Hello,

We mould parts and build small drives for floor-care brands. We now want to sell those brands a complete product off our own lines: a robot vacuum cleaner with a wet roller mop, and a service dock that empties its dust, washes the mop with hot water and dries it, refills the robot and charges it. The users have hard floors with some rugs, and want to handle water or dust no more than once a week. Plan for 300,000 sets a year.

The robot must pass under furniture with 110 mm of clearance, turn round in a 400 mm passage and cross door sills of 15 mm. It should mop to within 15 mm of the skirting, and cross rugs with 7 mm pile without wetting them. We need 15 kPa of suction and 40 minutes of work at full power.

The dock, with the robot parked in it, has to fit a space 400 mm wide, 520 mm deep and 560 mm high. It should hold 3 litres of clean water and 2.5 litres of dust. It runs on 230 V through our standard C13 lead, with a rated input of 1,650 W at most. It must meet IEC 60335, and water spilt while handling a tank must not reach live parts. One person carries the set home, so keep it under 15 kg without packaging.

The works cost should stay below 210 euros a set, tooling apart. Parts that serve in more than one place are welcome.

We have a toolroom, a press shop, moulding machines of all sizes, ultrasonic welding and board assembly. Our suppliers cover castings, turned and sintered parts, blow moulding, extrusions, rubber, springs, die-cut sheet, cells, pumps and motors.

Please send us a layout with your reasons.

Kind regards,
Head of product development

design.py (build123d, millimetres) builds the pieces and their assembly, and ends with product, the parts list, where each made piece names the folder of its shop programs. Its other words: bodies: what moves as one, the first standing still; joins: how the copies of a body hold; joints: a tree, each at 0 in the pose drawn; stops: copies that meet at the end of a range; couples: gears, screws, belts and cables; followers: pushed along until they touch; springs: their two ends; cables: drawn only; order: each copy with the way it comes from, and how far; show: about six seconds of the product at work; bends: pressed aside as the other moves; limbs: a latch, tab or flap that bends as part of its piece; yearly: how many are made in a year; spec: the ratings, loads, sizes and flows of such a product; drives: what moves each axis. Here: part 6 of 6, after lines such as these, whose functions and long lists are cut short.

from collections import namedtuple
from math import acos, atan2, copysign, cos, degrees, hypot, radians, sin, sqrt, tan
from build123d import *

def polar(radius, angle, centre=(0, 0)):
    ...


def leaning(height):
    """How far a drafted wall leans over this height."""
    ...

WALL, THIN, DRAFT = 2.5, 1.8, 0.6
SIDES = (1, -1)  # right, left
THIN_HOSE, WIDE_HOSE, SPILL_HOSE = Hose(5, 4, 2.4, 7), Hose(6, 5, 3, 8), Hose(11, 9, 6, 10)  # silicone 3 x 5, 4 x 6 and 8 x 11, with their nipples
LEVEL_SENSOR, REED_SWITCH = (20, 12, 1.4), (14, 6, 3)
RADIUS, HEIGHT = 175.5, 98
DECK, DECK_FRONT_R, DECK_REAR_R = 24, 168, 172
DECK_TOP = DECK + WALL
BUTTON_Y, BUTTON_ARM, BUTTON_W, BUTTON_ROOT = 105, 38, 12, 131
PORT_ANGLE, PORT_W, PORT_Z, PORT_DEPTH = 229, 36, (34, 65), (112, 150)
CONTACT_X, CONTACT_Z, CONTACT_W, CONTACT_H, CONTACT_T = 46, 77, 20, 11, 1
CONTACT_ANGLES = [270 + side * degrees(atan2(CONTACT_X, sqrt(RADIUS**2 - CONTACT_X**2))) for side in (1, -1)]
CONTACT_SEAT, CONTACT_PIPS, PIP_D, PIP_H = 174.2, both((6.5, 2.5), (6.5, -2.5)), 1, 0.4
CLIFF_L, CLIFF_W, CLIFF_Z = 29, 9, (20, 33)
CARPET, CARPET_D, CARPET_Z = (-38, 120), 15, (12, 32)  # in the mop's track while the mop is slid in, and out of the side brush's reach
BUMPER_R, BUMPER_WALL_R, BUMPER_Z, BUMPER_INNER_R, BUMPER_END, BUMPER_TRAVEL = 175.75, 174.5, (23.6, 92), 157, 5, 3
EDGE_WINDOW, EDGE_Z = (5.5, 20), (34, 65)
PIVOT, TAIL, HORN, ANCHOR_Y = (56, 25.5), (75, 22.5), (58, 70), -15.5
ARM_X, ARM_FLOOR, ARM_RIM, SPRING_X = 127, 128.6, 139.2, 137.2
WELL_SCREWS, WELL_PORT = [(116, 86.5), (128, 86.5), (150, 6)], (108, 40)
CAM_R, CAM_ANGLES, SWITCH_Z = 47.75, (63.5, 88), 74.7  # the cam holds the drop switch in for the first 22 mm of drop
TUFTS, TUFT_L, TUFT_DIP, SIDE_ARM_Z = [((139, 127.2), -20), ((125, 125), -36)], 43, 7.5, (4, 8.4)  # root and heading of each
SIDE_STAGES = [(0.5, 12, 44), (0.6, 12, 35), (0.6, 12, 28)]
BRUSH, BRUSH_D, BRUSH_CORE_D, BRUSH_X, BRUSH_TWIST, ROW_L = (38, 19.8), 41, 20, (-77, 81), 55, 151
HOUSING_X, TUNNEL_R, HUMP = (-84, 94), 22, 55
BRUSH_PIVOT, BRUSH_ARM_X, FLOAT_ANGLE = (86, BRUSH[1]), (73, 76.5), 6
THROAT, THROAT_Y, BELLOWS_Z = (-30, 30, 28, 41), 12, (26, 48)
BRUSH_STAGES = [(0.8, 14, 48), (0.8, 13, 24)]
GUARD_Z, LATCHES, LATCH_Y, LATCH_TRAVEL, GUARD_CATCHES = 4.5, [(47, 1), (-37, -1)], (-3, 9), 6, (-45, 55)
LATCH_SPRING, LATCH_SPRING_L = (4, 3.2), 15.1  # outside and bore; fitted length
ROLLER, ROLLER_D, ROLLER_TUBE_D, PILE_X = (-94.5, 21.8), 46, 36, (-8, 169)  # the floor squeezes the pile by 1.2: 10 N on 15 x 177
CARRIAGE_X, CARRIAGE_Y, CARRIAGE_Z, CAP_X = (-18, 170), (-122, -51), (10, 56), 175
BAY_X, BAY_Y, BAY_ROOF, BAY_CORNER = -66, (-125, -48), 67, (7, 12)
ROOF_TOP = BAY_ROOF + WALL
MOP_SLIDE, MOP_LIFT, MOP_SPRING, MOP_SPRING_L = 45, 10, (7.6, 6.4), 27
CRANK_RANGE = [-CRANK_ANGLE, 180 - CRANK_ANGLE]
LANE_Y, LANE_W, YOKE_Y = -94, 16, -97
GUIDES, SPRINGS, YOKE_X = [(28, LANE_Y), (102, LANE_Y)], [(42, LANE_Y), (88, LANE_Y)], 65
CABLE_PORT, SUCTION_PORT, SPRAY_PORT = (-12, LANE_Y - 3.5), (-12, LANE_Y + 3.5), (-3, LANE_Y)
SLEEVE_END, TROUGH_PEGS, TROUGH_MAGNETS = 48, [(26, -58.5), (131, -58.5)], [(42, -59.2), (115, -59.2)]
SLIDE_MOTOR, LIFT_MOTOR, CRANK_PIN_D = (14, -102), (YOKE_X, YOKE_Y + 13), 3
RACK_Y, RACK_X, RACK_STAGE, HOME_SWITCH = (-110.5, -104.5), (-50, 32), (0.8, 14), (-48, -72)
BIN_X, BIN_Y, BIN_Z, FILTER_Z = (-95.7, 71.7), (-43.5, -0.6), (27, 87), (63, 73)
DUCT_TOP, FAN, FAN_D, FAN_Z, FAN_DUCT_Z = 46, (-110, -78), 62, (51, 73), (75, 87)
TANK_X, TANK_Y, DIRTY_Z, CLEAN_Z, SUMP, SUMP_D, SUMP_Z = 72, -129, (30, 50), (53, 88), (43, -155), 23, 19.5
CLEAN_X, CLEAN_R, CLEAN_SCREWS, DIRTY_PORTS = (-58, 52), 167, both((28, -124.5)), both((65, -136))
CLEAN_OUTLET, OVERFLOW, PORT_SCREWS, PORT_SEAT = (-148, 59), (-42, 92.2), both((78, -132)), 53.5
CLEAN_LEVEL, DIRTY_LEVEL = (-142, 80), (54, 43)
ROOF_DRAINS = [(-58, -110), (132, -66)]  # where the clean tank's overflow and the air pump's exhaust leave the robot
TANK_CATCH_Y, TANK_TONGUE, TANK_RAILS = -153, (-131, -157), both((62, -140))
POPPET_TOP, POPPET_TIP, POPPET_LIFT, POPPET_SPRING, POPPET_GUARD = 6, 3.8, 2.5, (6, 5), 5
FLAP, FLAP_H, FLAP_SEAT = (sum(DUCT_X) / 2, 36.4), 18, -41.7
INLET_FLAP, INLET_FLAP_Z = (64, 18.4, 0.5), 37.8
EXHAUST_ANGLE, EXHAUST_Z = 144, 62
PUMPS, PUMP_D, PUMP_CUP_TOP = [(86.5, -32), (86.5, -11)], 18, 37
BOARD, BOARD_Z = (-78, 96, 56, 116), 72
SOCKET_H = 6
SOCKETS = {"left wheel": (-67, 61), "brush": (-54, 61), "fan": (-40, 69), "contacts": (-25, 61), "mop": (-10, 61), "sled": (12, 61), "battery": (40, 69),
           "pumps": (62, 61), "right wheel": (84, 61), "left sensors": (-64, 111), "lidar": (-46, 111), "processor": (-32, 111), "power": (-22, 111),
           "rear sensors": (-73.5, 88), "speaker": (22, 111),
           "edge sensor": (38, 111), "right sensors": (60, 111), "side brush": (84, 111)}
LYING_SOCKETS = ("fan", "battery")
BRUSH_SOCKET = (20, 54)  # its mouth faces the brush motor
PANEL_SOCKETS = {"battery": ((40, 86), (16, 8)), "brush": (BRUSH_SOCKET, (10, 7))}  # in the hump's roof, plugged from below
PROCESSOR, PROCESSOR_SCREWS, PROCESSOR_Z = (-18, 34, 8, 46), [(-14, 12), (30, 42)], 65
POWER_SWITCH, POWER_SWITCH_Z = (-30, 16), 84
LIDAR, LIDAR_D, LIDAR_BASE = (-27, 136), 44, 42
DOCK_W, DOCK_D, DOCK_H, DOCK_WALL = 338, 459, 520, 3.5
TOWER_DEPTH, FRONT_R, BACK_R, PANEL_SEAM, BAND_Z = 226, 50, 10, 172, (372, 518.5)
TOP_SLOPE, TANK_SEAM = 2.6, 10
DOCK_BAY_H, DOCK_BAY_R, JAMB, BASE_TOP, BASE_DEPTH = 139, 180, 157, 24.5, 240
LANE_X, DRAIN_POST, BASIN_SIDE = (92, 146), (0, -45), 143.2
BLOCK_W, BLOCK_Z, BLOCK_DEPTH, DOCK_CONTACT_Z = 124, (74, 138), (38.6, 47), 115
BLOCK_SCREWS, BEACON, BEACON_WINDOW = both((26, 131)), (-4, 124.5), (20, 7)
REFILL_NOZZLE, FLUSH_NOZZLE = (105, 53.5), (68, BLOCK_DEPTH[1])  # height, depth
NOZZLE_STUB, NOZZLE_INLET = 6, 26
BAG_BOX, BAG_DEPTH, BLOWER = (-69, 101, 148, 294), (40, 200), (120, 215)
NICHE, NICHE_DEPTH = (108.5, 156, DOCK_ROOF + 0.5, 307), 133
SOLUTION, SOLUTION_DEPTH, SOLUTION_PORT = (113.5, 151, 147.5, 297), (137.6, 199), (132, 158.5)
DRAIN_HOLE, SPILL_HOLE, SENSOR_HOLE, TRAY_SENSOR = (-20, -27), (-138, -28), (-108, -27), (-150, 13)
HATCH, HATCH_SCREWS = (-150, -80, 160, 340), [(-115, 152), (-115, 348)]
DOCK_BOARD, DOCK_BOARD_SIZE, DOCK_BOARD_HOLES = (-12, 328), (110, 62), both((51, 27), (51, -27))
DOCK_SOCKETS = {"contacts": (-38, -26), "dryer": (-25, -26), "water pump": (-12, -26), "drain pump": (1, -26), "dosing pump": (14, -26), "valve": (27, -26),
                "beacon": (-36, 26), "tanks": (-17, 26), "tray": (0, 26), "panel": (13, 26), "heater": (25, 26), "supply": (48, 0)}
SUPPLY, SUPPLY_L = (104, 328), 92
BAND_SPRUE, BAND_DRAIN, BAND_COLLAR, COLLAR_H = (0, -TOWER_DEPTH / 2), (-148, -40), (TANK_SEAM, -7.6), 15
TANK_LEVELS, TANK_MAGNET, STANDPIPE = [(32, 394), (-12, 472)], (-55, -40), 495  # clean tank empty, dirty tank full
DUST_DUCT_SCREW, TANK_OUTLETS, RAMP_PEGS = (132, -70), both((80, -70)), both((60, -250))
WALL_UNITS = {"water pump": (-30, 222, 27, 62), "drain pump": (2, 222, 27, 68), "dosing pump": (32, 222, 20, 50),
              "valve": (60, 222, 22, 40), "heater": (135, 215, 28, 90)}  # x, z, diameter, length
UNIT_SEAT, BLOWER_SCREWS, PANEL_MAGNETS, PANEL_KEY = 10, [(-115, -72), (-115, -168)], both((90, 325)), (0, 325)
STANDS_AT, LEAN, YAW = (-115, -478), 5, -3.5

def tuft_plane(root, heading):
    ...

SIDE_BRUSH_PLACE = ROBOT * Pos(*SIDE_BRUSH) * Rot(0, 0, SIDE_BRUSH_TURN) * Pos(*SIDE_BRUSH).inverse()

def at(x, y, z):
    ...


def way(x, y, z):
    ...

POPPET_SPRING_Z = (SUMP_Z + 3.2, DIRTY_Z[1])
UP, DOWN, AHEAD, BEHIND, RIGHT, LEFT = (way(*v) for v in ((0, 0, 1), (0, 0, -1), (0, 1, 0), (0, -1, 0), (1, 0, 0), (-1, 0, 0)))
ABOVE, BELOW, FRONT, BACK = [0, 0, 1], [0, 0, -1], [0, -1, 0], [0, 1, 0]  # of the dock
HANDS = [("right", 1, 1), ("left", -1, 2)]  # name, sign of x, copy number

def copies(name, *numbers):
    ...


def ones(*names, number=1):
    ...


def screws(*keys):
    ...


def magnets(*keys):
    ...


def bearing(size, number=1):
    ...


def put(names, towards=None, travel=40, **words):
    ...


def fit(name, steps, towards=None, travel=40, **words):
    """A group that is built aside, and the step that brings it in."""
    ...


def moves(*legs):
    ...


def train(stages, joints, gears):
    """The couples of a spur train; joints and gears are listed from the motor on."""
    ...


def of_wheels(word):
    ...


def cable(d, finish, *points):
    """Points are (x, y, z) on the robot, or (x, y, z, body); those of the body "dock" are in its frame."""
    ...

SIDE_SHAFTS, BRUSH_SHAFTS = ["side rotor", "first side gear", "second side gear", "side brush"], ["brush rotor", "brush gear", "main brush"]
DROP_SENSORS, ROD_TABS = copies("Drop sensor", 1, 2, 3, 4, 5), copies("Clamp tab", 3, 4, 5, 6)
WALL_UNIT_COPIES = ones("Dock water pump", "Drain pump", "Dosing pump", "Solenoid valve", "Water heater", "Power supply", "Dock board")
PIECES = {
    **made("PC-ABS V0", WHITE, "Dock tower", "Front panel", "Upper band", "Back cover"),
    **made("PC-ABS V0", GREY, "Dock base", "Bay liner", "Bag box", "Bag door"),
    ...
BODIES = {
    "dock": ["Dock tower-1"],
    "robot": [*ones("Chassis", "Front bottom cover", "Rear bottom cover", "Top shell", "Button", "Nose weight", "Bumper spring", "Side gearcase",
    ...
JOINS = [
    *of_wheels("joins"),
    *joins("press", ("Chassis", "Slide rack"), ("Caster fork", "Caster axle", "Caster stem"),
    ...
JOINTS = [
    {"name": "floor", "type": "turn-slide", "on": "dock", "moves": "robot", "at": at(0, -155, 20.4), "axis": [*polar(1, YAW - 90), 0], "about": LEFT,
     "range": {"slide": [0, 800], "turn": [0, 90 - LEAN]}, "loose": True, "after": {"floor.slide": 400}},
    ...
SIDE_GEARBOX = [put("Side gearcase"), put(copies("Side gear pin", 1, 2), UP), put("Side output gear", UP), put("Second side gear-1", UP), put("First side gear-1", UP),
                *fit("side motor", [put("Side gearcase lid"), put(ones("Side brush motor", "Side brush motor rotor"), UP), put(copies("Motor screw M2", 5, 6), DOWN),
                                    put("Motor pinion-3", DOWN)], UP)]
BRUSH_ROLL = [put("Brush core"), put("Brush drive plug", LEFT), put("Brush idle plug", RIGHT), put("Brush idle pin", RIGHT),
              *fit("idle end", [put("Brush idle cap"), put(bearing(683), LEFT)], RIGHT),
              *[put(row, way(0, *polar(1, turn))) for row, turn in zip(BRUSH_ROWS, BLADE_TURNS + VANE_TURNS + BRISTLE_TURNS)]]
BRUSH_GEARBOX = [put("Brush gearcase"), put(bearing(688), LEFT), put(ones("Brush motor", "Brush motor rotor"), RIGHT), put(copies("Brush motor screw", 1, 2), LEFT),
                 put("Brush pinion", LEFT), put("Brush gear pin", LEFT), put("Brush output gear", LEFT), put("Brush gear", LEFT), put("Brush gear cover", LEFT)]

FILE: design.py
BRUSH_MODULE = [put("Brush guard"), put("Guard lip", DOWN), put(copies("Guard latch", 1, 2), UP), put(copies("Latch spring", 1, 2), UP), put("Latch cover", UP),
                *fit("brush frame", [put("Brush housing"), *fit("brush gearbox", BRUSH_GEARBOX, LEFT, 50),
                                     *fit("brush roll", BRUSH_ROLL, path=moves((RIGHT, 4.2), (DOWN, 50)),
                                          turn={"at": at(BRUSH_X[0] - 0.5, BRUSH[0], BRUSH[1] - 6), "axis": AHEAD, "angle": 4.5})], UP,
                     aside={f"Guard latch-{n}": way(-side * LATCH_TRAVEL, 0, 0) for _, side, n in HANDS})]
CARRIAGE = [put("Mop carriage"), put(copies("Lift guide pin", 1, 2), UP), put(magnets("carriage"), DOWN), put("Spray bar", DOWN, 50),
            *fit("mop drive", [put("Mop motor sleeve"), put(ones("Mop gearmotor", "Mop gearmotor output"), LEFT, 85), put(copies("Mop motor screw", 1, 2), RIGHT),
                               put("Mop motor plug", LEFT), put("Lip seal", RIGHT), put("Mop drive dog", RIGHT)], DOWN),
            put("Scraper", DOWN), put(screws("scraper"), DOWN),
            *fit("roller", [put("Mop tube"), put("Mop pile", RIGHT, 180), put("Mop drive plug", RIGHT, 120),
                            *fit("roller end", [put("Mop end plug"), put(bearing(685, 5), RIGHT)], RIGHT)], RIGHT, 185),
            *fit("end cap", [put("Mop end cap"), put("Mop stub pin", LEFT), put("Mop release handle", RIGHT)], RIGHT),
            *fit("trough", [put("Mop trough"), put("Trough grip", DOWN), put(magnets("trough"), UP)], DOWN), put(copies("Mop spring", 1, 2), UP)]
SLED = [put("Mop sled"), put("Linear bushing", UP), put(copies("Slide rod", 1, 2), RIGHT, 160),
        *fit("slide drive", [put(["Sled gearmotor-1", "Sled gearmotor output-1"]), put("Slide pinion", BEHIND)], UP),
        *fit("lift drive", [put(["Sled gearmotor-2", "Sled gearmotor output-2"]), put("Lift crank", BEHIND)], UP), put(copies("Clamp tab", 1, 2), UP), put(screws("sled motors"), UP)]
TOP_SHELL = [put("Top shell"), put(magnets("top shell"), UP), put("Button", DOWN, 90),
             put(copies("Charging contact", 1, 2), BEHIND), put("Docking receiver", AHEAD, 15), put("Camera", DOWN, 70), put(screws("camera"), DOWN)]
ROBOT_ORDER = [
    put("Chassis"), put(ones("Battery socket", "Brush socket"), DOWN), put([*DROP_SENSORS, "Carpet sensor-1", "Power switch-1"], UP), put("Level sensor-2", BEHIND, 60),
    put("Caster stem", UP), put("Nose weight", UP, 60), put(copies("Weight screw", 1, 2), DOWN),
    *fit("caster", [put("Caster fork"), put("Caster roller", DOWN), put("Caster axle", RIGHT)], DOWN), *of_wheels("order"),
    *fit("side gearbox", SIDE_GEARBOX, UP, 80), put(screws("side gearbox"), UP),
    put(ones("Slide rack", "Slide home switch"), UP), *fit("sled", SLED, UP), put(ROD_TABS, UP), put(screws("rods"), UP), *fit("carriage", CARRIAGE, DOWN, 80),
    put("Crank pin", path=moves((BEHIND, 11.5), (UP, 20))),
    put("Emptying duct cover", UP, 50), put(screws("duct"), UP), put("Emptying gasket", path=moves((AHEAD, 4), (UP, 70))), put("Fan seat", UP, 50),
    *fit("fan", [put(ones("Suction fan", "Suction fan impeller")), put("Exhaust duct", way(*polar(1, EXHAUST_ANGLE), 0)), put("Fan gasket", UP)], UP, 50),
    *fit("fan duct", [put("Fan duct"), put("Fan duct lid", UP), put("Outlet gasket", AHEAD)], UP), put(screws("fan duct"), UP),
    *[step for n in (1, 2) for step in fit(f"tank port {n}", [put(f"Tank port-{n}"), put(f"Tank port gasket-{n}", DOWN)], UP)], put(screws("tank ports"), UP),
    *fit("clean tank", [put("Clean water tank"), put("Refill valve", BEHIND), put("Level sensor-1", RIGHT), put("Clean tank lid", UP)], UP), put(screws("clean tank"), UP),
    put(ones("Water pump", "Air pump", "Speaker", "Silencer foam", "Edge sensor", "Bumper spring"), UP, 70), put("Clamp tab-7", UP), put(screws("bumper spring"), UP),
    put(copies("Bumper switch", 1, 2), UP, 60), put(screws("bump sensors"), UP), put(ones("Lidar base", "Lidar head"), UP, 50), put(screws("lidar"), UP),
    put(ones("Main board", "Processor module"), UP), put(screws("board", "processor"), UP), *fit("top shell", TOP_SHELL, UP, 80), put(screws("top shell"), DOWN, 80),
    *fit("bumper", [put("Bumper"), put("Camera window", AHEAD), put("Edge sensor window", RIGHT)], AHEAD, 180),
    put(ones("Bumper strip", "Short bumper strip"), DOWN), put(screws("strips"), DOWN),
    put(ones("Battery", "Inlet bellows"), DOWN, 60), *fit("brush module", BRUSH_MODULE, DOWN, 80),
    put("Front bottom cover", DOWN), put(screws("front cover"), DOWN), put("Rear bottom cover", DOWN), put(screws("rear cover"), DOWN),
    *fit("side brush", [put("Side brush hub"), *[put(f"Side brush tuft-{n}", list((SIDE_BRUSH_PLACE * tuft_plane(*tuft).location).z_axis.direction)) for n, tuft in enumerate(TUFTS, 1)]], DOWN),
    *fit("dirty tank", [put("Dirty water tank"), put("Drain valve seat", DOWN), put("Drain valve", UP), put("Drain valve spring", UP), put("Flush valve", BEHIND),
                        *fit("dirty tank lid", [put("Dirty tank lid"), put("Dirty tank gasket", DOWN)], UP)], BEHIND, 60),
    *fit("bin", [put("Dust bin"), put("Emptying flap", BEHIND), put("Inlet flap", path=moves((BEHIND, 8), (UP, 65))),
                 *fit("filter", [put("Bin filter"), put("Filter gasket", UP)], UP), put("Bin top", UP)], UP, 75),
    *fit("lid", [put("Bin lid"), put(magnets("lid"), DOWN)], UP),
]
REAR_BLOCK = [put("Rear block"), put([*copies("Dock nozzle", 1, 2), *copies("Contact cushion", 1, 2), "Guide bar-1"], FRONT), put(copies("Dock contact", 1, 2), FRONT),
              put("Docking beacon", BACK)]
DOCK_FLOOR = [put("Dock base"), put("Level sensor-5", BELOW), put("Drying fan", ABOVE), put(screws("dryer"), ABOVE),
              *fit("liner", [put("Bay liner"), *fit("rear block", REAR_BLOCK, FRONT, 200), put(screws("rear block"), BACK),
                             put("Dust port seal", [*polar(1, PORT_ANGLE), 0])], ABOVE, 80), put(screws("liner"), ABOVE, 120),
              *fit("dust duct", [put("Dust duct"), put("Dust duct cap", ABOVE), put("Duct gasket", [-1, 0, 0])], ABOVE, 100), put(screws("dust duct"), BELOW, 60),
              *fit("suction motor", [put("Dock suction motor"), put("Suction motor gasket", [1, 0, 0])], ABOVE), put(screws("blower"), ABOVE)]
ORDER = [
    put("Dock tower"), put(WALL_UNIT_COPIES, FRONT, 180), put(screws("dock units", "dock board"), FRONT),
    *fit("dock floor", DOCK_FLOOR, FRONT, 180), put(screws("base"), BELOW),
    *fit("bag box", [put("Bag box"), put([*magnets("bag box"), "Tank seal-3"], FRONT, 80), put("Reed switch-2", BACK)], FRONT, 200), put(screws("bag box"), BACK), put("Dust bag", FRONT, 170),
    *fit("bag door", [put("Bag door"), put("Bag door gasket", BACK)], FRONT),
    *fit("solution tank", [put("Solution tank"), put("Tank valve-2", BACK), put("Solution tank lid", ABOVE)], FRONT, 90),
    *fit("band", [put("Upper band"), put("Reed switch-1", BELOW), put([*copies("Tank seal", 1, 2), *copies("Level sensor", 3, 4), "Lead grommet-1"], ABOVE, 150)], ABOVE),
    put(screws("band"), BACK),
    *[step for (hand, _, n), kind, fitting in zip(HANDS, ("clean", "dirty"), ("Tank valve-1", *magnets("dock dirty tank"))) for step in fit(
        f"dock {kind} tank", [put(f"Dock {kind} water tank"), put(fitting, BELOW),
                              *fit(f"{hand} tank lid", [put(f"{hand.title()} tank lid"), put(f"Tank handle-{n}", ABOVE)], ABOVE, 50)], ABOVE, 150)],
    *fit("back cover", [put("Back cover"), put("Mains inlet", BACK)], BACK), put(screws("back cover"), BACK),
    put("Dock ramp", path=moves((ABOVE, 7), (FRONT, 100))), put("Wash tray", path=moves((ABOVE, 24.5), (FRONT, 220))),
    *fit("front panel", [put("Front panel"), put(magnets("front panel", "panel key"), BACK)], FRONT, 70),
    *fit("robot", ROBOT_ORDER, FRONT, 100),
]


def plug(name):
    """The top of an upright plug, or the back of one that lies at the board's rear edge."""
    x, y = SOCKETS[name]
    return (x, BOARD[2] - 2, BOARD_Z + 6) if name in LYING_SOCKETS else (x, y, BOARD_Z + 1.6 + SOCKET_H)


def dock_plug(name, high=SOCKET_H):
    x, z = DOCK_SOCKETS[name]
    return (DOCK_BOARD[0] + x, -UNIT_SEAT - 1.6 - high, DOCK_BOARD[1] + z)


def spigot(name, end, side=1):
    """The upper (end 1) or lower hose nipple of a unit on the dock's back wall."""
    x, z, d, length = WALL_UNITS[name]
    return (x + side * (d / 2 - 3.5), -UNIT_SEAT - d / 2 - 0.5, z + end * (length / 2 + WIDE_HOSE.length))


def in_dock(d, finish, *points):
    return cable(d, finish, *[(*p, "dock") for p in points])


def unit_lead(name):
    (x, y, z), (ux, uz, _, length) = dock_plug(name), WALL_UNITS[name]
    return in_dock(2.4, LEAD, (x, y, z), (x, y - 8, z - 8), (ux - 3, -21, uz + length / 2 + 16), (ux - 3, -19, uz + length / 2))


def top_lead(name, d, *points):
    """From a socket along the dock board's top edge."""
    x, y, z = dock_plug(name)
    return in_dock(d, LEAD, (x, y, z), (x, y - 6, z + 1), *points)


LEAD, HOSE = "black rubber", "clear"
LEFT_RUN = [(-90, 26, 85), (-120, -24, 85), (-139, -60, 84), (-135, -96, 84), (-102, -113, 84)]  # over the left wheel and round the fan
RIGHT_RUN = [(86, 14, 86), (114, -34, 86), (126, -72, 86), (120, -106, 86)]  # over the pumps and round the sled
DOWN_RUN = [(-72, -24, 270), (-72, -22, 166), (-56, -21, 149), (-26, -20, 146)]  # behind the dock's bag box, to the rear block

# Robot rails. VBAT: the pack, 14.4 V, 10 A fuse; a charger chip fills it from the contacts' 20 V with 2 A to 16.8 V, and wakes a flat pack.
#   VM, VBAT behind the drive switch that the controller opens on the button, a dropped wheel or a stall, which it reads from each bridge's shunt.
#   At rated load: wheels 2 x 0.5 A, main brush 1 A, mop roller 0.6 A, side brush 0.15 A, slide and lift 2 x 0.1 A, each on an H-bridge;
#   pumps 2 x 0.2 A on low-side switches; suction fan 4.2 A on its own driver. With the 5 V rail that is 8 A; the controller slows the fan before 9 A.
#   5 V, 2 A, step-down, shut off by the power switch: processor, speaker amplifier, and behind a switch lidar, camera and edge sensor.
#   3.3 V, 0.8 A: controller, radio, encoders, drop, carpet and level sensors, docking receiver, switches.
#   Battery and brush module plug into sockets from below; the leads of what sits in the top shell are long enough to be plugged in before it is closed.
# Dock rails. 230 V, 10 A fuse in the inlet: suction motor 2.8 A and heater 6.5 A on the supply's relays, never together.
#   20 V, 5 A: contacts 2 A, drying fan 1.8 A, pumps and valves 0.4 A at most, each on a low-side switch of the dock board. 3.3 V: its controller.
#   The beacon's two beams lead the robot in, and carry its orders both ways. The contacts are probed through 10 k, and go live only when the robot loads them.
#   The heater runs only with water in the clean tank, the pump on and a valve open, and is held by its thermistor; the drain pump only with
#   the dirty tank in and not full; the suction motor only with the panel on.
#   Mains leads have three cores: the earth runs from the inlet through the supply to the heater's tube and the motor's frame.
# Dock water: clean tank, pump, heater, and two valves that are shut without current: to the refill nozzle, with detergent, and to the nozzle that flushes
#   the robot's dirty tank. The robot washes its own roller with the hot refill; what runs into the tray goes by the drain pump to the dirty tank.
THIN_D, WIDE_D = THIN_HOSE.d, WIDE_HOSE.d
PUMP_TOP, PORT_TOP, HUMP_TOP = DECK_TOP + 50, PORT_SEAT + 2 + THIN_HOSE.length, HUMP + 7
CABLES = [
    *[c for hand, s, _ in HANDS for c in (
        cable(3, LEAD, plug(f"{hand} wheel"), (s * 94, 53, 87), (s * 105, 43, 86), (s * WELL_PORT[0], WELL_PORT[1], 78), (s * 107, 44, 66), (s * 104, 53, 56.4, f"{hand} suspension")),
        cable(2.4, LEAD, plug(f"{hand} wheel"), (s * 96, 62, 87), (s * 126, 59, 86), (s * 135, 58, 85.5), (s * SPRING_X, HORN[0], SWITCH_Z + 6.5)),
        cable(2.4, LEAD, plug(f"{hand} sensors"), (s * 68, 121, 84), (s * 74, 138, 64), (s * 75, 147.8, 41)),
        cable(2.4, LEAD, plug(f"{hand} sensors"), (s * 61, 121, 84), (s * 60, 140, 60), (s * 53, 148, CLIFF_Z[1])),
        cable(2.4, LEAD, plug(f"{hand} sensors"), (s * 80, 116, 88), (s * 110, 100, 82), (s * 136, 88, 58), (s * 149.5, 73, 40), (s * 153.3, 56, 32), (s * 153.3, 48.3, 31)))],
    cable(3, LEAD, plug("brush"), (-50, 57, 86), (-34, 50, 85), (-20, 50.5, 79), (4, 51, 77), (16, 52, 71), (*BRUSH_SOCKET, HUMP_TOP)),
    # the brush motor's lead lies along the tunnel, where it takes up the float in a long bow
    cable(3, LEAD, (BRUSH_SOCKET[0] - 3, BRUSH_SOCKET[1], HUMP - 3), (BRUSH_SOCKET[0] - 12, BRUSH_SOCKET[1], HUMP - 3), (-38, 41.5, 49.3, "brush float"),
          (-44, 41, 49.2, "brush float")),
    cable(3.4, LEAD, plug("fan"), (-42, 48, 81), (-54, 42, 85), LEFT_RUN[0], (-108, -20, 85), (-110, -44, 84), (-110, -51, FAN_Z[1])),
    cable(2.4, LEAD, plug("left sensors"), (-74, 100, 88), *LEFT_RUN[:3], (-148, -74, 68), (-146, -78, 44), (-141, -77, CLIFF_Z[1])),
    cable(1.6, LEAD, plug("contacts"), (-34, 52, 85), *LEFT_RUN, (-68, -131, 83), (-65, -150, 81), (-53, -160.5, 80), (*polar(169.5, CONTACT_ANGLES[1]), CONTACT_Z),
          (*polar(CONTACT_SEAT, CONTACT_ANGLES[1]), CONTACT_Z)),
    cable(1.6, LEAD, plug("contacts"), (-14, 52, 85), *RIGHT_RUN, (92, -127, 86), (66, -136, 85), (62, -153, 81), (53, -160.5, 80), (*polar(169.5, CONTACT_ANGLES[0]), CONTACT_Z),
          (*polar(CONTACT_SEAT, CONTACT_ANGLES[0]), CONTACT_Z)),
    cable(2.4, LEAD, plug("rear sensors"), (-78, 76, 87), *LEFT_RUN, (-68, -131, 85), (-65, -150, 84), *[(*polar(169.7, a), 83) for a in (251, 258)], (-14, -169.4, 82)),

    *[cable(1.6, LEAD, plug("rear sensors"), (-56, 86, 87), (40, 50, 86), *RIGHT_RUN, (92, -127, 86), *end) for end in (
        [(66, -135, 85), (58, -140, 84), (CLEAN_X[1] + 1.3, CLEAN_LEVEL[0], CLEAN_LEVEL[1] + 3)],
        [(64, -128.6, 82), (57, -128.6, 70), (57, -128.2, DIRTY_LEVEL[1] + LEVEL_SENSOR[1] / 2)])],
    cable(3, LEAD, plug("mop"), (-16, 52, 85), *LEFT_RUN, (-64, -103, 84), (-34, CABLE_PORT[1], 82), (-14, CABLE_PORT[1], 70, "mop lift"), (*CABLE_PORT, 55, "mop lift"),
          (*CABLE_PORT, 38, "mop lift"), (CABLE_PORT[0], CABLE_PORT[1], 31, "mop lift"), (SLEEVE_END - 57, ROLLER[0] - 1, 27, "mop lift")),
    cable(2.4, LEAD, plug("sled"), (22, 52, 85), RIGHT_RUN[0], (101, -26, 86), (94, -49, 86), (76, -51, 85, "mop slide"), (LIFT_MOTOR[0], LIFT_MOTOR[1] + 28, 82, "mop slide")),
    cable(2.4, LEAD, plug("sled"), (22, 50, 85), RIGHT_RUN[0], (102, -26, 86), (94, -50, 86), (60, -51, 87, "mop slide"), (22, -62, 85, "mop slide"),
          (SLIDE_MOTOR[0], SLIDE_MOTOR[1] + 28, 82, "mop slide")),
    cable(2.4, LEAD, plug("sled"), (22, 48, 85), RIGHT_RUN[0], (103, -26, 87), (94, -49, 88), (60, -49.5, 88), (-30, -50, 88), (-46, -58, 86), (HOME_SWITCH[0], -64, ROOF_TOP + 9)),
    cable(4, LEAD, plug("battery"), (40, 46, 76), (40, 47, 68), (40, 58, 66), (40, 77, 66), (*PANEL_SOCKETS["battery"][0], HUMP_TOP)),
    cable(1.6, LEAD, plug("power"), (-26, 100, 86), (-31, 54, 86), (POWER_SWITCH[0], POWER_SWITCH[1] + 3, POWER_SWITCH_Z + 2)),
    cable(3, LEAD, plug("processor"), (-26, 100, 86), (0, 58, 86), (7, 47, 80), (PROCESSOR[0] + 26, PROCESSOR[3] - 4, PROCESSOR_Z + 6)),
    cable(1, LEAD, (PROCESSOR[0] + 10, PROCESSOR[3] - 4, PROCESSOR_Z + 6), (-9, 47, 81), (-12, 60, 88), (-16, 118, 86), (-18, 138, 78), (-16, 147, 70)),
    cable(2.4, LEAD, plug("pumps"), (67, 52, 85), (82, 12, 84), (PUMPS[1][0], PUMPS[1][1] + 6, DECK_TOP + 44)),
    cable(2.4, LEAD, plug("pumps"), (67, 50, 85), (80, 8, 85), (78, -14, 83), (PUMPS[0][0], PUMPS[0][1] + 6, DECK_TOP + 44)),
    cable(2.4, LEAD, plug("lidar"), (-44, 118, 86), (-42, 123, 74), (-41.5, 120, 58), (-41, 119.5, LIDAR_BASE + 7)),
    # the carpet sensor's lead runs down behind the lidar, out of its view
    cable(2.4, LEAD, plug("left sensors"), (-56, 120, 84), (-50.5, 120.5, 73), (-47, 115, 58), (-46, 114, 46), (CARPET[0] - 4, CARPET[1] - 1, CARPET_Z[1])),
    cable(2.4, LEAD, plug("speaker"), (36, 102, 89), (100, 52, 88), (128, 4, 86), (151, -16, 78), (157, -24, 64)),
    cable(2.4, LEAD, plug("edge sensor"), (52, 104, 89), (118, 58, 87), (147, 42, 83), (153, 37, EDGE_Z[1] - 1)),
    cable(2.4, LEAD, plug("side brush"), (92, 110, 87), (103, 107, 78), (103, 104, 67), (94.5, 102.5, 65)),
    # clean tank to water pump, pump to spray bar, and the tank's overflow
    cable(THIN_D, HOSE, (CLEAN_X[1] + 6.6, *CLEAN_OUTLET), (63, -148, 60), (66, -147, 69), (65, -141, 79), (72, -131, 85), (98, -126, 86), (121, -106, 87), (122, -70, 86),
          (104, -44, 86), (85, -35, 85), (PUMPS[0][0] - 4.5, PUMPS[0][1], PUMP_TOP)),
    cable(THIN_D, HOSE, (PUMPS[0][0] + 4.5, PUMPS[0][1], PUMP_TOP), (95, -36, 85), (110, -50, 87), (119, -76, 87), (112, -105, 87), (90, -113.5, 88), (30, -113.5, 88),
          (-18, -113, 88), (-34, -105, 88), (-26, LANE_Y, 86), (-6, LANE_Y, 76, "mop lift"), (*SPRAY_PORT, CARRIAGE_Z[1] + THIN_HOSE.length, "mop lift")),
    cable(THIN_D, HOSE, (OVERFLOW[0], TANK_Y + 6.4, OVERFLOW[1]), (-44, -116, 91.5), (-55, -111, 85), (*ROOF_DRAINS[0], 74), (*ROOF_DRAINS[0], BAY_ROOF)),
    # trough to dirty tank, tank to air pump, and the pump's exhaust
    cable(THIN_D, HOSE, (*DIRTY_PORTS[1], PORT_TOP), (-65, -134, 72), (-64, -120, 81), (-58, -99, 84), (-36, SUCTION_PORT[1], 82), (-15, SUCTION_PORT[1], 70, "mop lift"),
          (*SUCTION_PORT, 55, "mop lift"), (-11.5, -84, 45, "mop lift"), (-11, -69, 39, "mop lift"), (-10.5, -61, 28, "mop lift"), (-10.5, -61, 15.5, "mop lift")),
    cable(THIN_D, HOSE, (PUMPS[1][0] + 4.5, PUMPS[1][1], PUMP_TOP), (97, -15, 85), *RIGHT_RUN[1:3], (123, -107, 87), (98, -128, 86), (78, -130, 79), (66, -135, 71),
          (*DIRTY_PORTS[0], PORT_TOP)),
    cable(THIN_D, HOSE, (PUMPS[1][0] - 4.5, PUMPS[1][1], PUMP_TOP), (85, -14, 84), (112, -30, 84), (129, -56, 84), (*ROOF_DRAINS[1], 76), (*ROOF_DRAINS[1], BAY_ROOF)),
    in_dock(7, LEAD, (-115, -18, HATCH[3] - 25), (-108, -42, 322), (-66, -52, 334), (40, -56, 340), (72, -39, 336)),
    in_dock(6, LEAD, (72, -39, 314), (52, -52, 308), (-80, -56, 306), (-130, -84, 286), (-140, -BLOWER[0], BLOWER[1] + 37)),
    in_dock(6, LEAD, (134, -22, 296), (134, -21, 282), (133, -19, 260)),
    in_dock(3.5, LEAD, (SUPPLY[0] - SUPPLY_L / 2, -28, SUPPLY[1]), (44, -27, SUPPLY[1]), dock_plug("supply", 10)),
    *[unit_lead(name) for name in ("water pump", "drain pump", "dosing pump", "valve")],
    in_dock(3, LEAD, dock_plug("dryer"), (-44, -27, 296), (-72, -26, 290), (-100, -20, 190), (-110, -18, 138), (-128, -54, 112), (-133, -72, BASE_TOP + 68)),
    *[in_dock(2, LEAD, dock_plug("contacts"), (-56, -26, 297), *DOWN_RUN, (-18, -20, 130), (s * 40, -18, 117),
              (s * CONTACT_X, -32, DOCK_CONTACT_Z), (s * CONTACT_X, -55, DOCK_CONTACT_Z), (s * 44.7, -61.4, DOCK_CONTACT_Z)) for s in SIDES],
    top_lead("beacon", 2.4, (-66, -26, 330), *DOWN_RUN, (-10, -22, 130), (BEACON[0], -31, BEACON[1]), (BEACON[0], 6 - BLOCK_DEPTH[1], BEACON[1])),
    *[top_lead("tanks", 1.2, (TANK_SEAM - 4, -22, 364), (*BAND_COLLAR, 366), (*BAND_COLLAR, 378), (*BAND_COLLAR, 393),
               ((x + TANK_SEAM) / 2, -4.4 - leaning(BAND_Z[1] - z), z + 5), (x - copysign(10, x), -4.4 - leaning(BAND_Z[1] - z), z))
      for x, z in TANK_LEVELS],
    top_lead("tanks", 1.6, (-40, -34, 362), (*TANK_MAGNET, BAND_Z[0] - REED_SWITCH[2])),
    top_lead("tray", 2, (-60, -30, 344), (-76, -26, 290), (-102, -18, 190), (-106, -18, 138), (*SENSOR_HOLE, 40), (*SENSOR_HOLE, 18), (-124, -62, 12), (-146, -120, 12),
             (-BASIN_SIDE - 0.6, TRAY_SENSOR[0] + 10, TRAY_SENSOR[1])),
    top_lead("panel", 1.6, (0, -90, 345), (0, -170, 330), (PANEL_KEY[0], DOCK_WALL + REED_SWITCH[2] - BAG_DEPTH[1], PANEL_KEY[1])),
    top_lead("heater", 1.6, (46, -44, 345), (100, -46, 305), (126, -32, 280), (128, -26, 260)),
    in_dock(WIDE_D, HOSE, (*TANK_OUTLETS[0], BAND_Z[0] - 8.5), (70, -68, 346), (10, -46, 326), (-19, -28, 286), spigot("water pump", 1)),
    in_dock(WIDE_D, HOSE, spigot("water pump", -1), (-16, -28, 168), (44, -33, 150), (120, -30, 147), (142, -25, 150), spigot("heater", -1)),
    in_dock(WIDE_D, HOSE, spigot("heater", 1), (140, -29, 280), (112, -33, 282), (86, -31, 268), (70, -24, 262), spigot("valve", 1)),
    in_dock(WIDE_D, HOSE, spigot("valve", -1, -1), (48, -22, 174), (20, -22, 150), (8, -14, 130), (2, -14, 110), (0, -NOZZLE_INLET, REFILL_NOZZLE[0])),
    in_dock(WIDE_D, HOSE, spigot("valve", -1), (60, -20, 170), (30, -18, 146), (16, -14, 112), (10, -12, 88), (1, -14, 71), (0, -NOZZLE_INLET, FLUSH_NOZZLE[0])),
    in_dock(WIDE_D, HOSE, (SOLUTION_PORT[0], 12 - NICHE_DEPTH - DOCK_WALL, SOLUTION_PORT[1]), (130, -116, 162), (124, -114, 185), (116, -110, 240), (110, -98, 302),
            (60, -58, 318), (40, -28, 286), spigot("dosing pump", 1)),
    in_dock(WIDE_D, HOSE, spigot("dosing pump", -1), (34, -21, 170), (20, -22, 150)),  # it meets the refill hose in a tee
    in_dock(WIDE_D, HOSE, (0, -62, 7), (0, -62, 30), (0, -55, 41), (0, DRAIN_POST[1] - 1, 37), (*DRAIN_POST, BASE_TOP), (-3, -42, 11), (-16, -30, 10), (*DRAIN_HOLE, BASE_TOP),
            (-16, -21, 138), (8, -24, 164), spigot("drain pump", -1)),
    in_dock(WIDE_D, HOSE, spigot("drain pump", 1), (8, -30, 288), (-30, -48, 326), (-70, -68, 346), (*TANK_OUTLETS[1], BAND_Z[0] - 8.5)),
    in_dock(SPILL_HOSE.d, HOSE, (*BAND_DRAIN, BAND_Z[0] - SPILL_HOSE.length), (*BAND_DRAIN, 330), (-145, -24, 210), (-143, -18, 160), (-142, -18, 130), (*SPILL_HOLE, 50),
            (*SPILL_HOLE, 12)),
]

product = {
    "name": "Robot vacuum with sliding roller mop, and its service dock",
    "yearly": 300000,
    "pieces": PIECES,
    "bodies": BODIES,
    "joins": JOINS,
    "joints": JOINTS,
    "stops": [*of_wheels("stops"),
              *[{"joint": "bumper", "at": end, "between": ["Bumper strip-1", "Chassis-1"]} for end in (0, BUMPER_TRAVEL)],
              {"joint": "brush float", "at": 0, "between": ["Brush housing-1", "Front bottom cover-1"]},
              {"joint": "brush float", "at": FLOAT_ANGLE, "between": ["Brush housing-1", "Chassis-1"]},
              *[{"joint": f"{hand} latch", "at": end, "between": [f"Guard latch-{n}", "Brush guard-1"]} for hand, _, n in HANDS for end in (0, LATCH_TRAVEL)],
              *[{"joint": "mop slide", "at": end, "between": ["Mop sled-1", "Chassis-1"]} for end in (-MOP_SLIDE, 0)],
              {"joint": "mop lift", "at": MOP_LIFT, "between": ["Mop carriage-1", "Mop sled-1"]},
              *[{"joint": "lift crank", "at": end, "between": ["Crank pin-1", "Mop carriage-1"]} for end in CRANK_RANGE],
              {"joint": "drain valve", "at": 0, "between": ["Drain valve-1", "Drain valve seat-1"]},
              {"joint": "drain valve", "at": POPPET_LIFT, "between": ["Drain valve-1", "Dirty tank lid-1"]}],
    "couples": [*of_wheels("couples"), *train(SIDE_STAGES, SIDE_SHAFTS, ["Motor pinion-3", "First side gear-1", "Second side gear-1", "Side output gear-1"]),
                *train(BRUSH_STAGES, BRUSH_SHAFTS, ones("Brush pinion", "Brush gear", "Brush output gear")),
                {"follows": "slide pinion", "drive": "mop slide", "ratio": degrees(2 / (RACK_STAGE[0] * RACK_STAGE[1])), "between": ["Slide pinion-1", "Slide rack-1"]}],
    "followers": [{"joint": "mop lift", "between": ["Mop carriage-1", "Crank pin-1"], "toward": -1}],
    "limbs": [{"name": "start key", "of": "Button-1", "box": [[-45, 55, BOARD_Z], [45, BUTTON_ROOT, HEIGHT + 1]], "at": at(0, BUTTON_ROOT, HEIGHT - WALL - 0.6),
               "axis": RIGHT, "range": [0, 1.5]},
              {"name": "emptying flap", "of": "Emptying flap-1", "box": [[-11, -9, -1], [11, 6.6, 2]], "at": at(FLAP[0], FLAP_SEAT - 1, FLAP[1] + 6.6),
               "axis": LEFT, "range": [0, 60]},
              {"name": "inlet flap", "of": "Inlet flap-1", "box": [[-33, -10, -1], [33, 5, 2]], "at": at(0, BIN_Y[1] - 2.8, INLET_FLAP_Z + 5), "axis": LEFT, "range": [0, 75]},
              {"name": "tank catch", "of": "Chassis-1", "box": [[-5.5, TANK_TONGUE[1] - 0.5, DECK - 0.5], [5.5, TANK_TONGUE[0] - 1, DECK_TOP + 3.5]],
               "at": at(0, TANK_TONGUE[0] - 1, DECK), "axis": RIGHT, "range": [0, 4]}],
    "bends": [["Bumper spring-1", "Bumper-1"]],
    "springs": [*of_wheels("springs"),
                {"copy": "Drain valve spring-1", "from": ["drain valve", at(*SUMP, POPPET_SPRING_Z[0])], "to": ["dirty tank", at(*SUMP, POPPET_SPRING_Z[1])]},
                *[{"copy": f"Mop spring-{n}", "from": ["mop lift", at(*c, CARRIAGE_Z[1])], "to": ["mop slide", at(*c, CARRIAGE_Z[1] + MOP_SPRING_L)]} for n, c in enumerate(SPRINGS, 1)],
                *[{"copy": f"Latch spring-{n}", "from": [f"{hand} latch", at(x - side * 7, 3, GUARD_Z + 4.3)], "to": ["brush float", at(x - side * (7 + LATCH_SPRING_L), 3, GUARD_Z + 4.3)]}
                  for (hand, side, n), (x, _) in zip(HANDS, LATCHES)]],
    "drives": [*of_wheels("drives"),
               {"joint": "side brush", "by": ones("Side brush motor", "Side brush motor rotor"), "rated": 0.04, "peak": 0.15, "speed": 1080},
               {"joint": "main brush", "by": ones("Brush motor", "Brush motor rotor"), "rated": 0.06, "peak": 0.25, "speed": 7800},
               {"joint": "mop roller", "by": ones("Mop gearmotor", "Mop gearmotor output"), "rated": 0.25, "peak": 0.8, "speed": 1200},
               {"joint": "mop slide", "by": ["Sled gearmotor-1", "Sled gearmotor output-1"], "rated": 15, "peak": 50, "speed": 29},
               {"joint": "lift crank", "by": ["Sled gearmotor-2", "Sled gearmotor output-2"], "rated": 0.1, "peak": 0.3, "speed": 300},
               {"joint": "fan", "by": ones("Suction fan", "Suction fan impeller"), "rated": 0.012, "peak": 0.02, "speed": 216000},
               {"joint": "lidar", "by": ones("Lidar base", "Lidar head"), "rated": 0.002, "peak": 0.004, "speed": 2160}],
    "cables": CABLES,
    "order": ORDER,
    "show": [{"move": {"floor.slide": 700}, "seconds": 1},
             {"move": {"floor.turn": 90 - LEAN, "mop slide": -MOP_SLIDE, "lift crank": CRANK_RANGE[1]}, "seconds": 1.2},
             {"move": {"lift crank": 0, "lidar": 720, "fan": 1440}, "seconds": 0.8},
             {"move": {"floor.slide": 450, "right wheel": 410, "left wheel": 410, "caster roller": 1300, "side brush": 1080, "main brush": 2160, "mop roller": 1080,
                       "mop slide": 0, "lidar": 2880, "fan": 7200}, "seconds": 3, "steady": True}],
    "spec": {"grams": 12830, "volts": 230, "watts": 1650, "hot": {"Water heater-1": 75, "Drying fan-1": 45},
             "flows": [{"of": "air", "in": at(0, THROAT_Y + 4, THROAT[3] - 4), "out": at(0, sum(BIN_Y) / 2, FILTER_Z[0] - 10), "bore": 10},
                       {"of": "air", "in": at(0, sum(BIN_Y) / 2, FILTER_Z[1] + 5), "out": at(*FAN, FAN_DUCT_Z[0] + 4), "bore": 6}]},
}
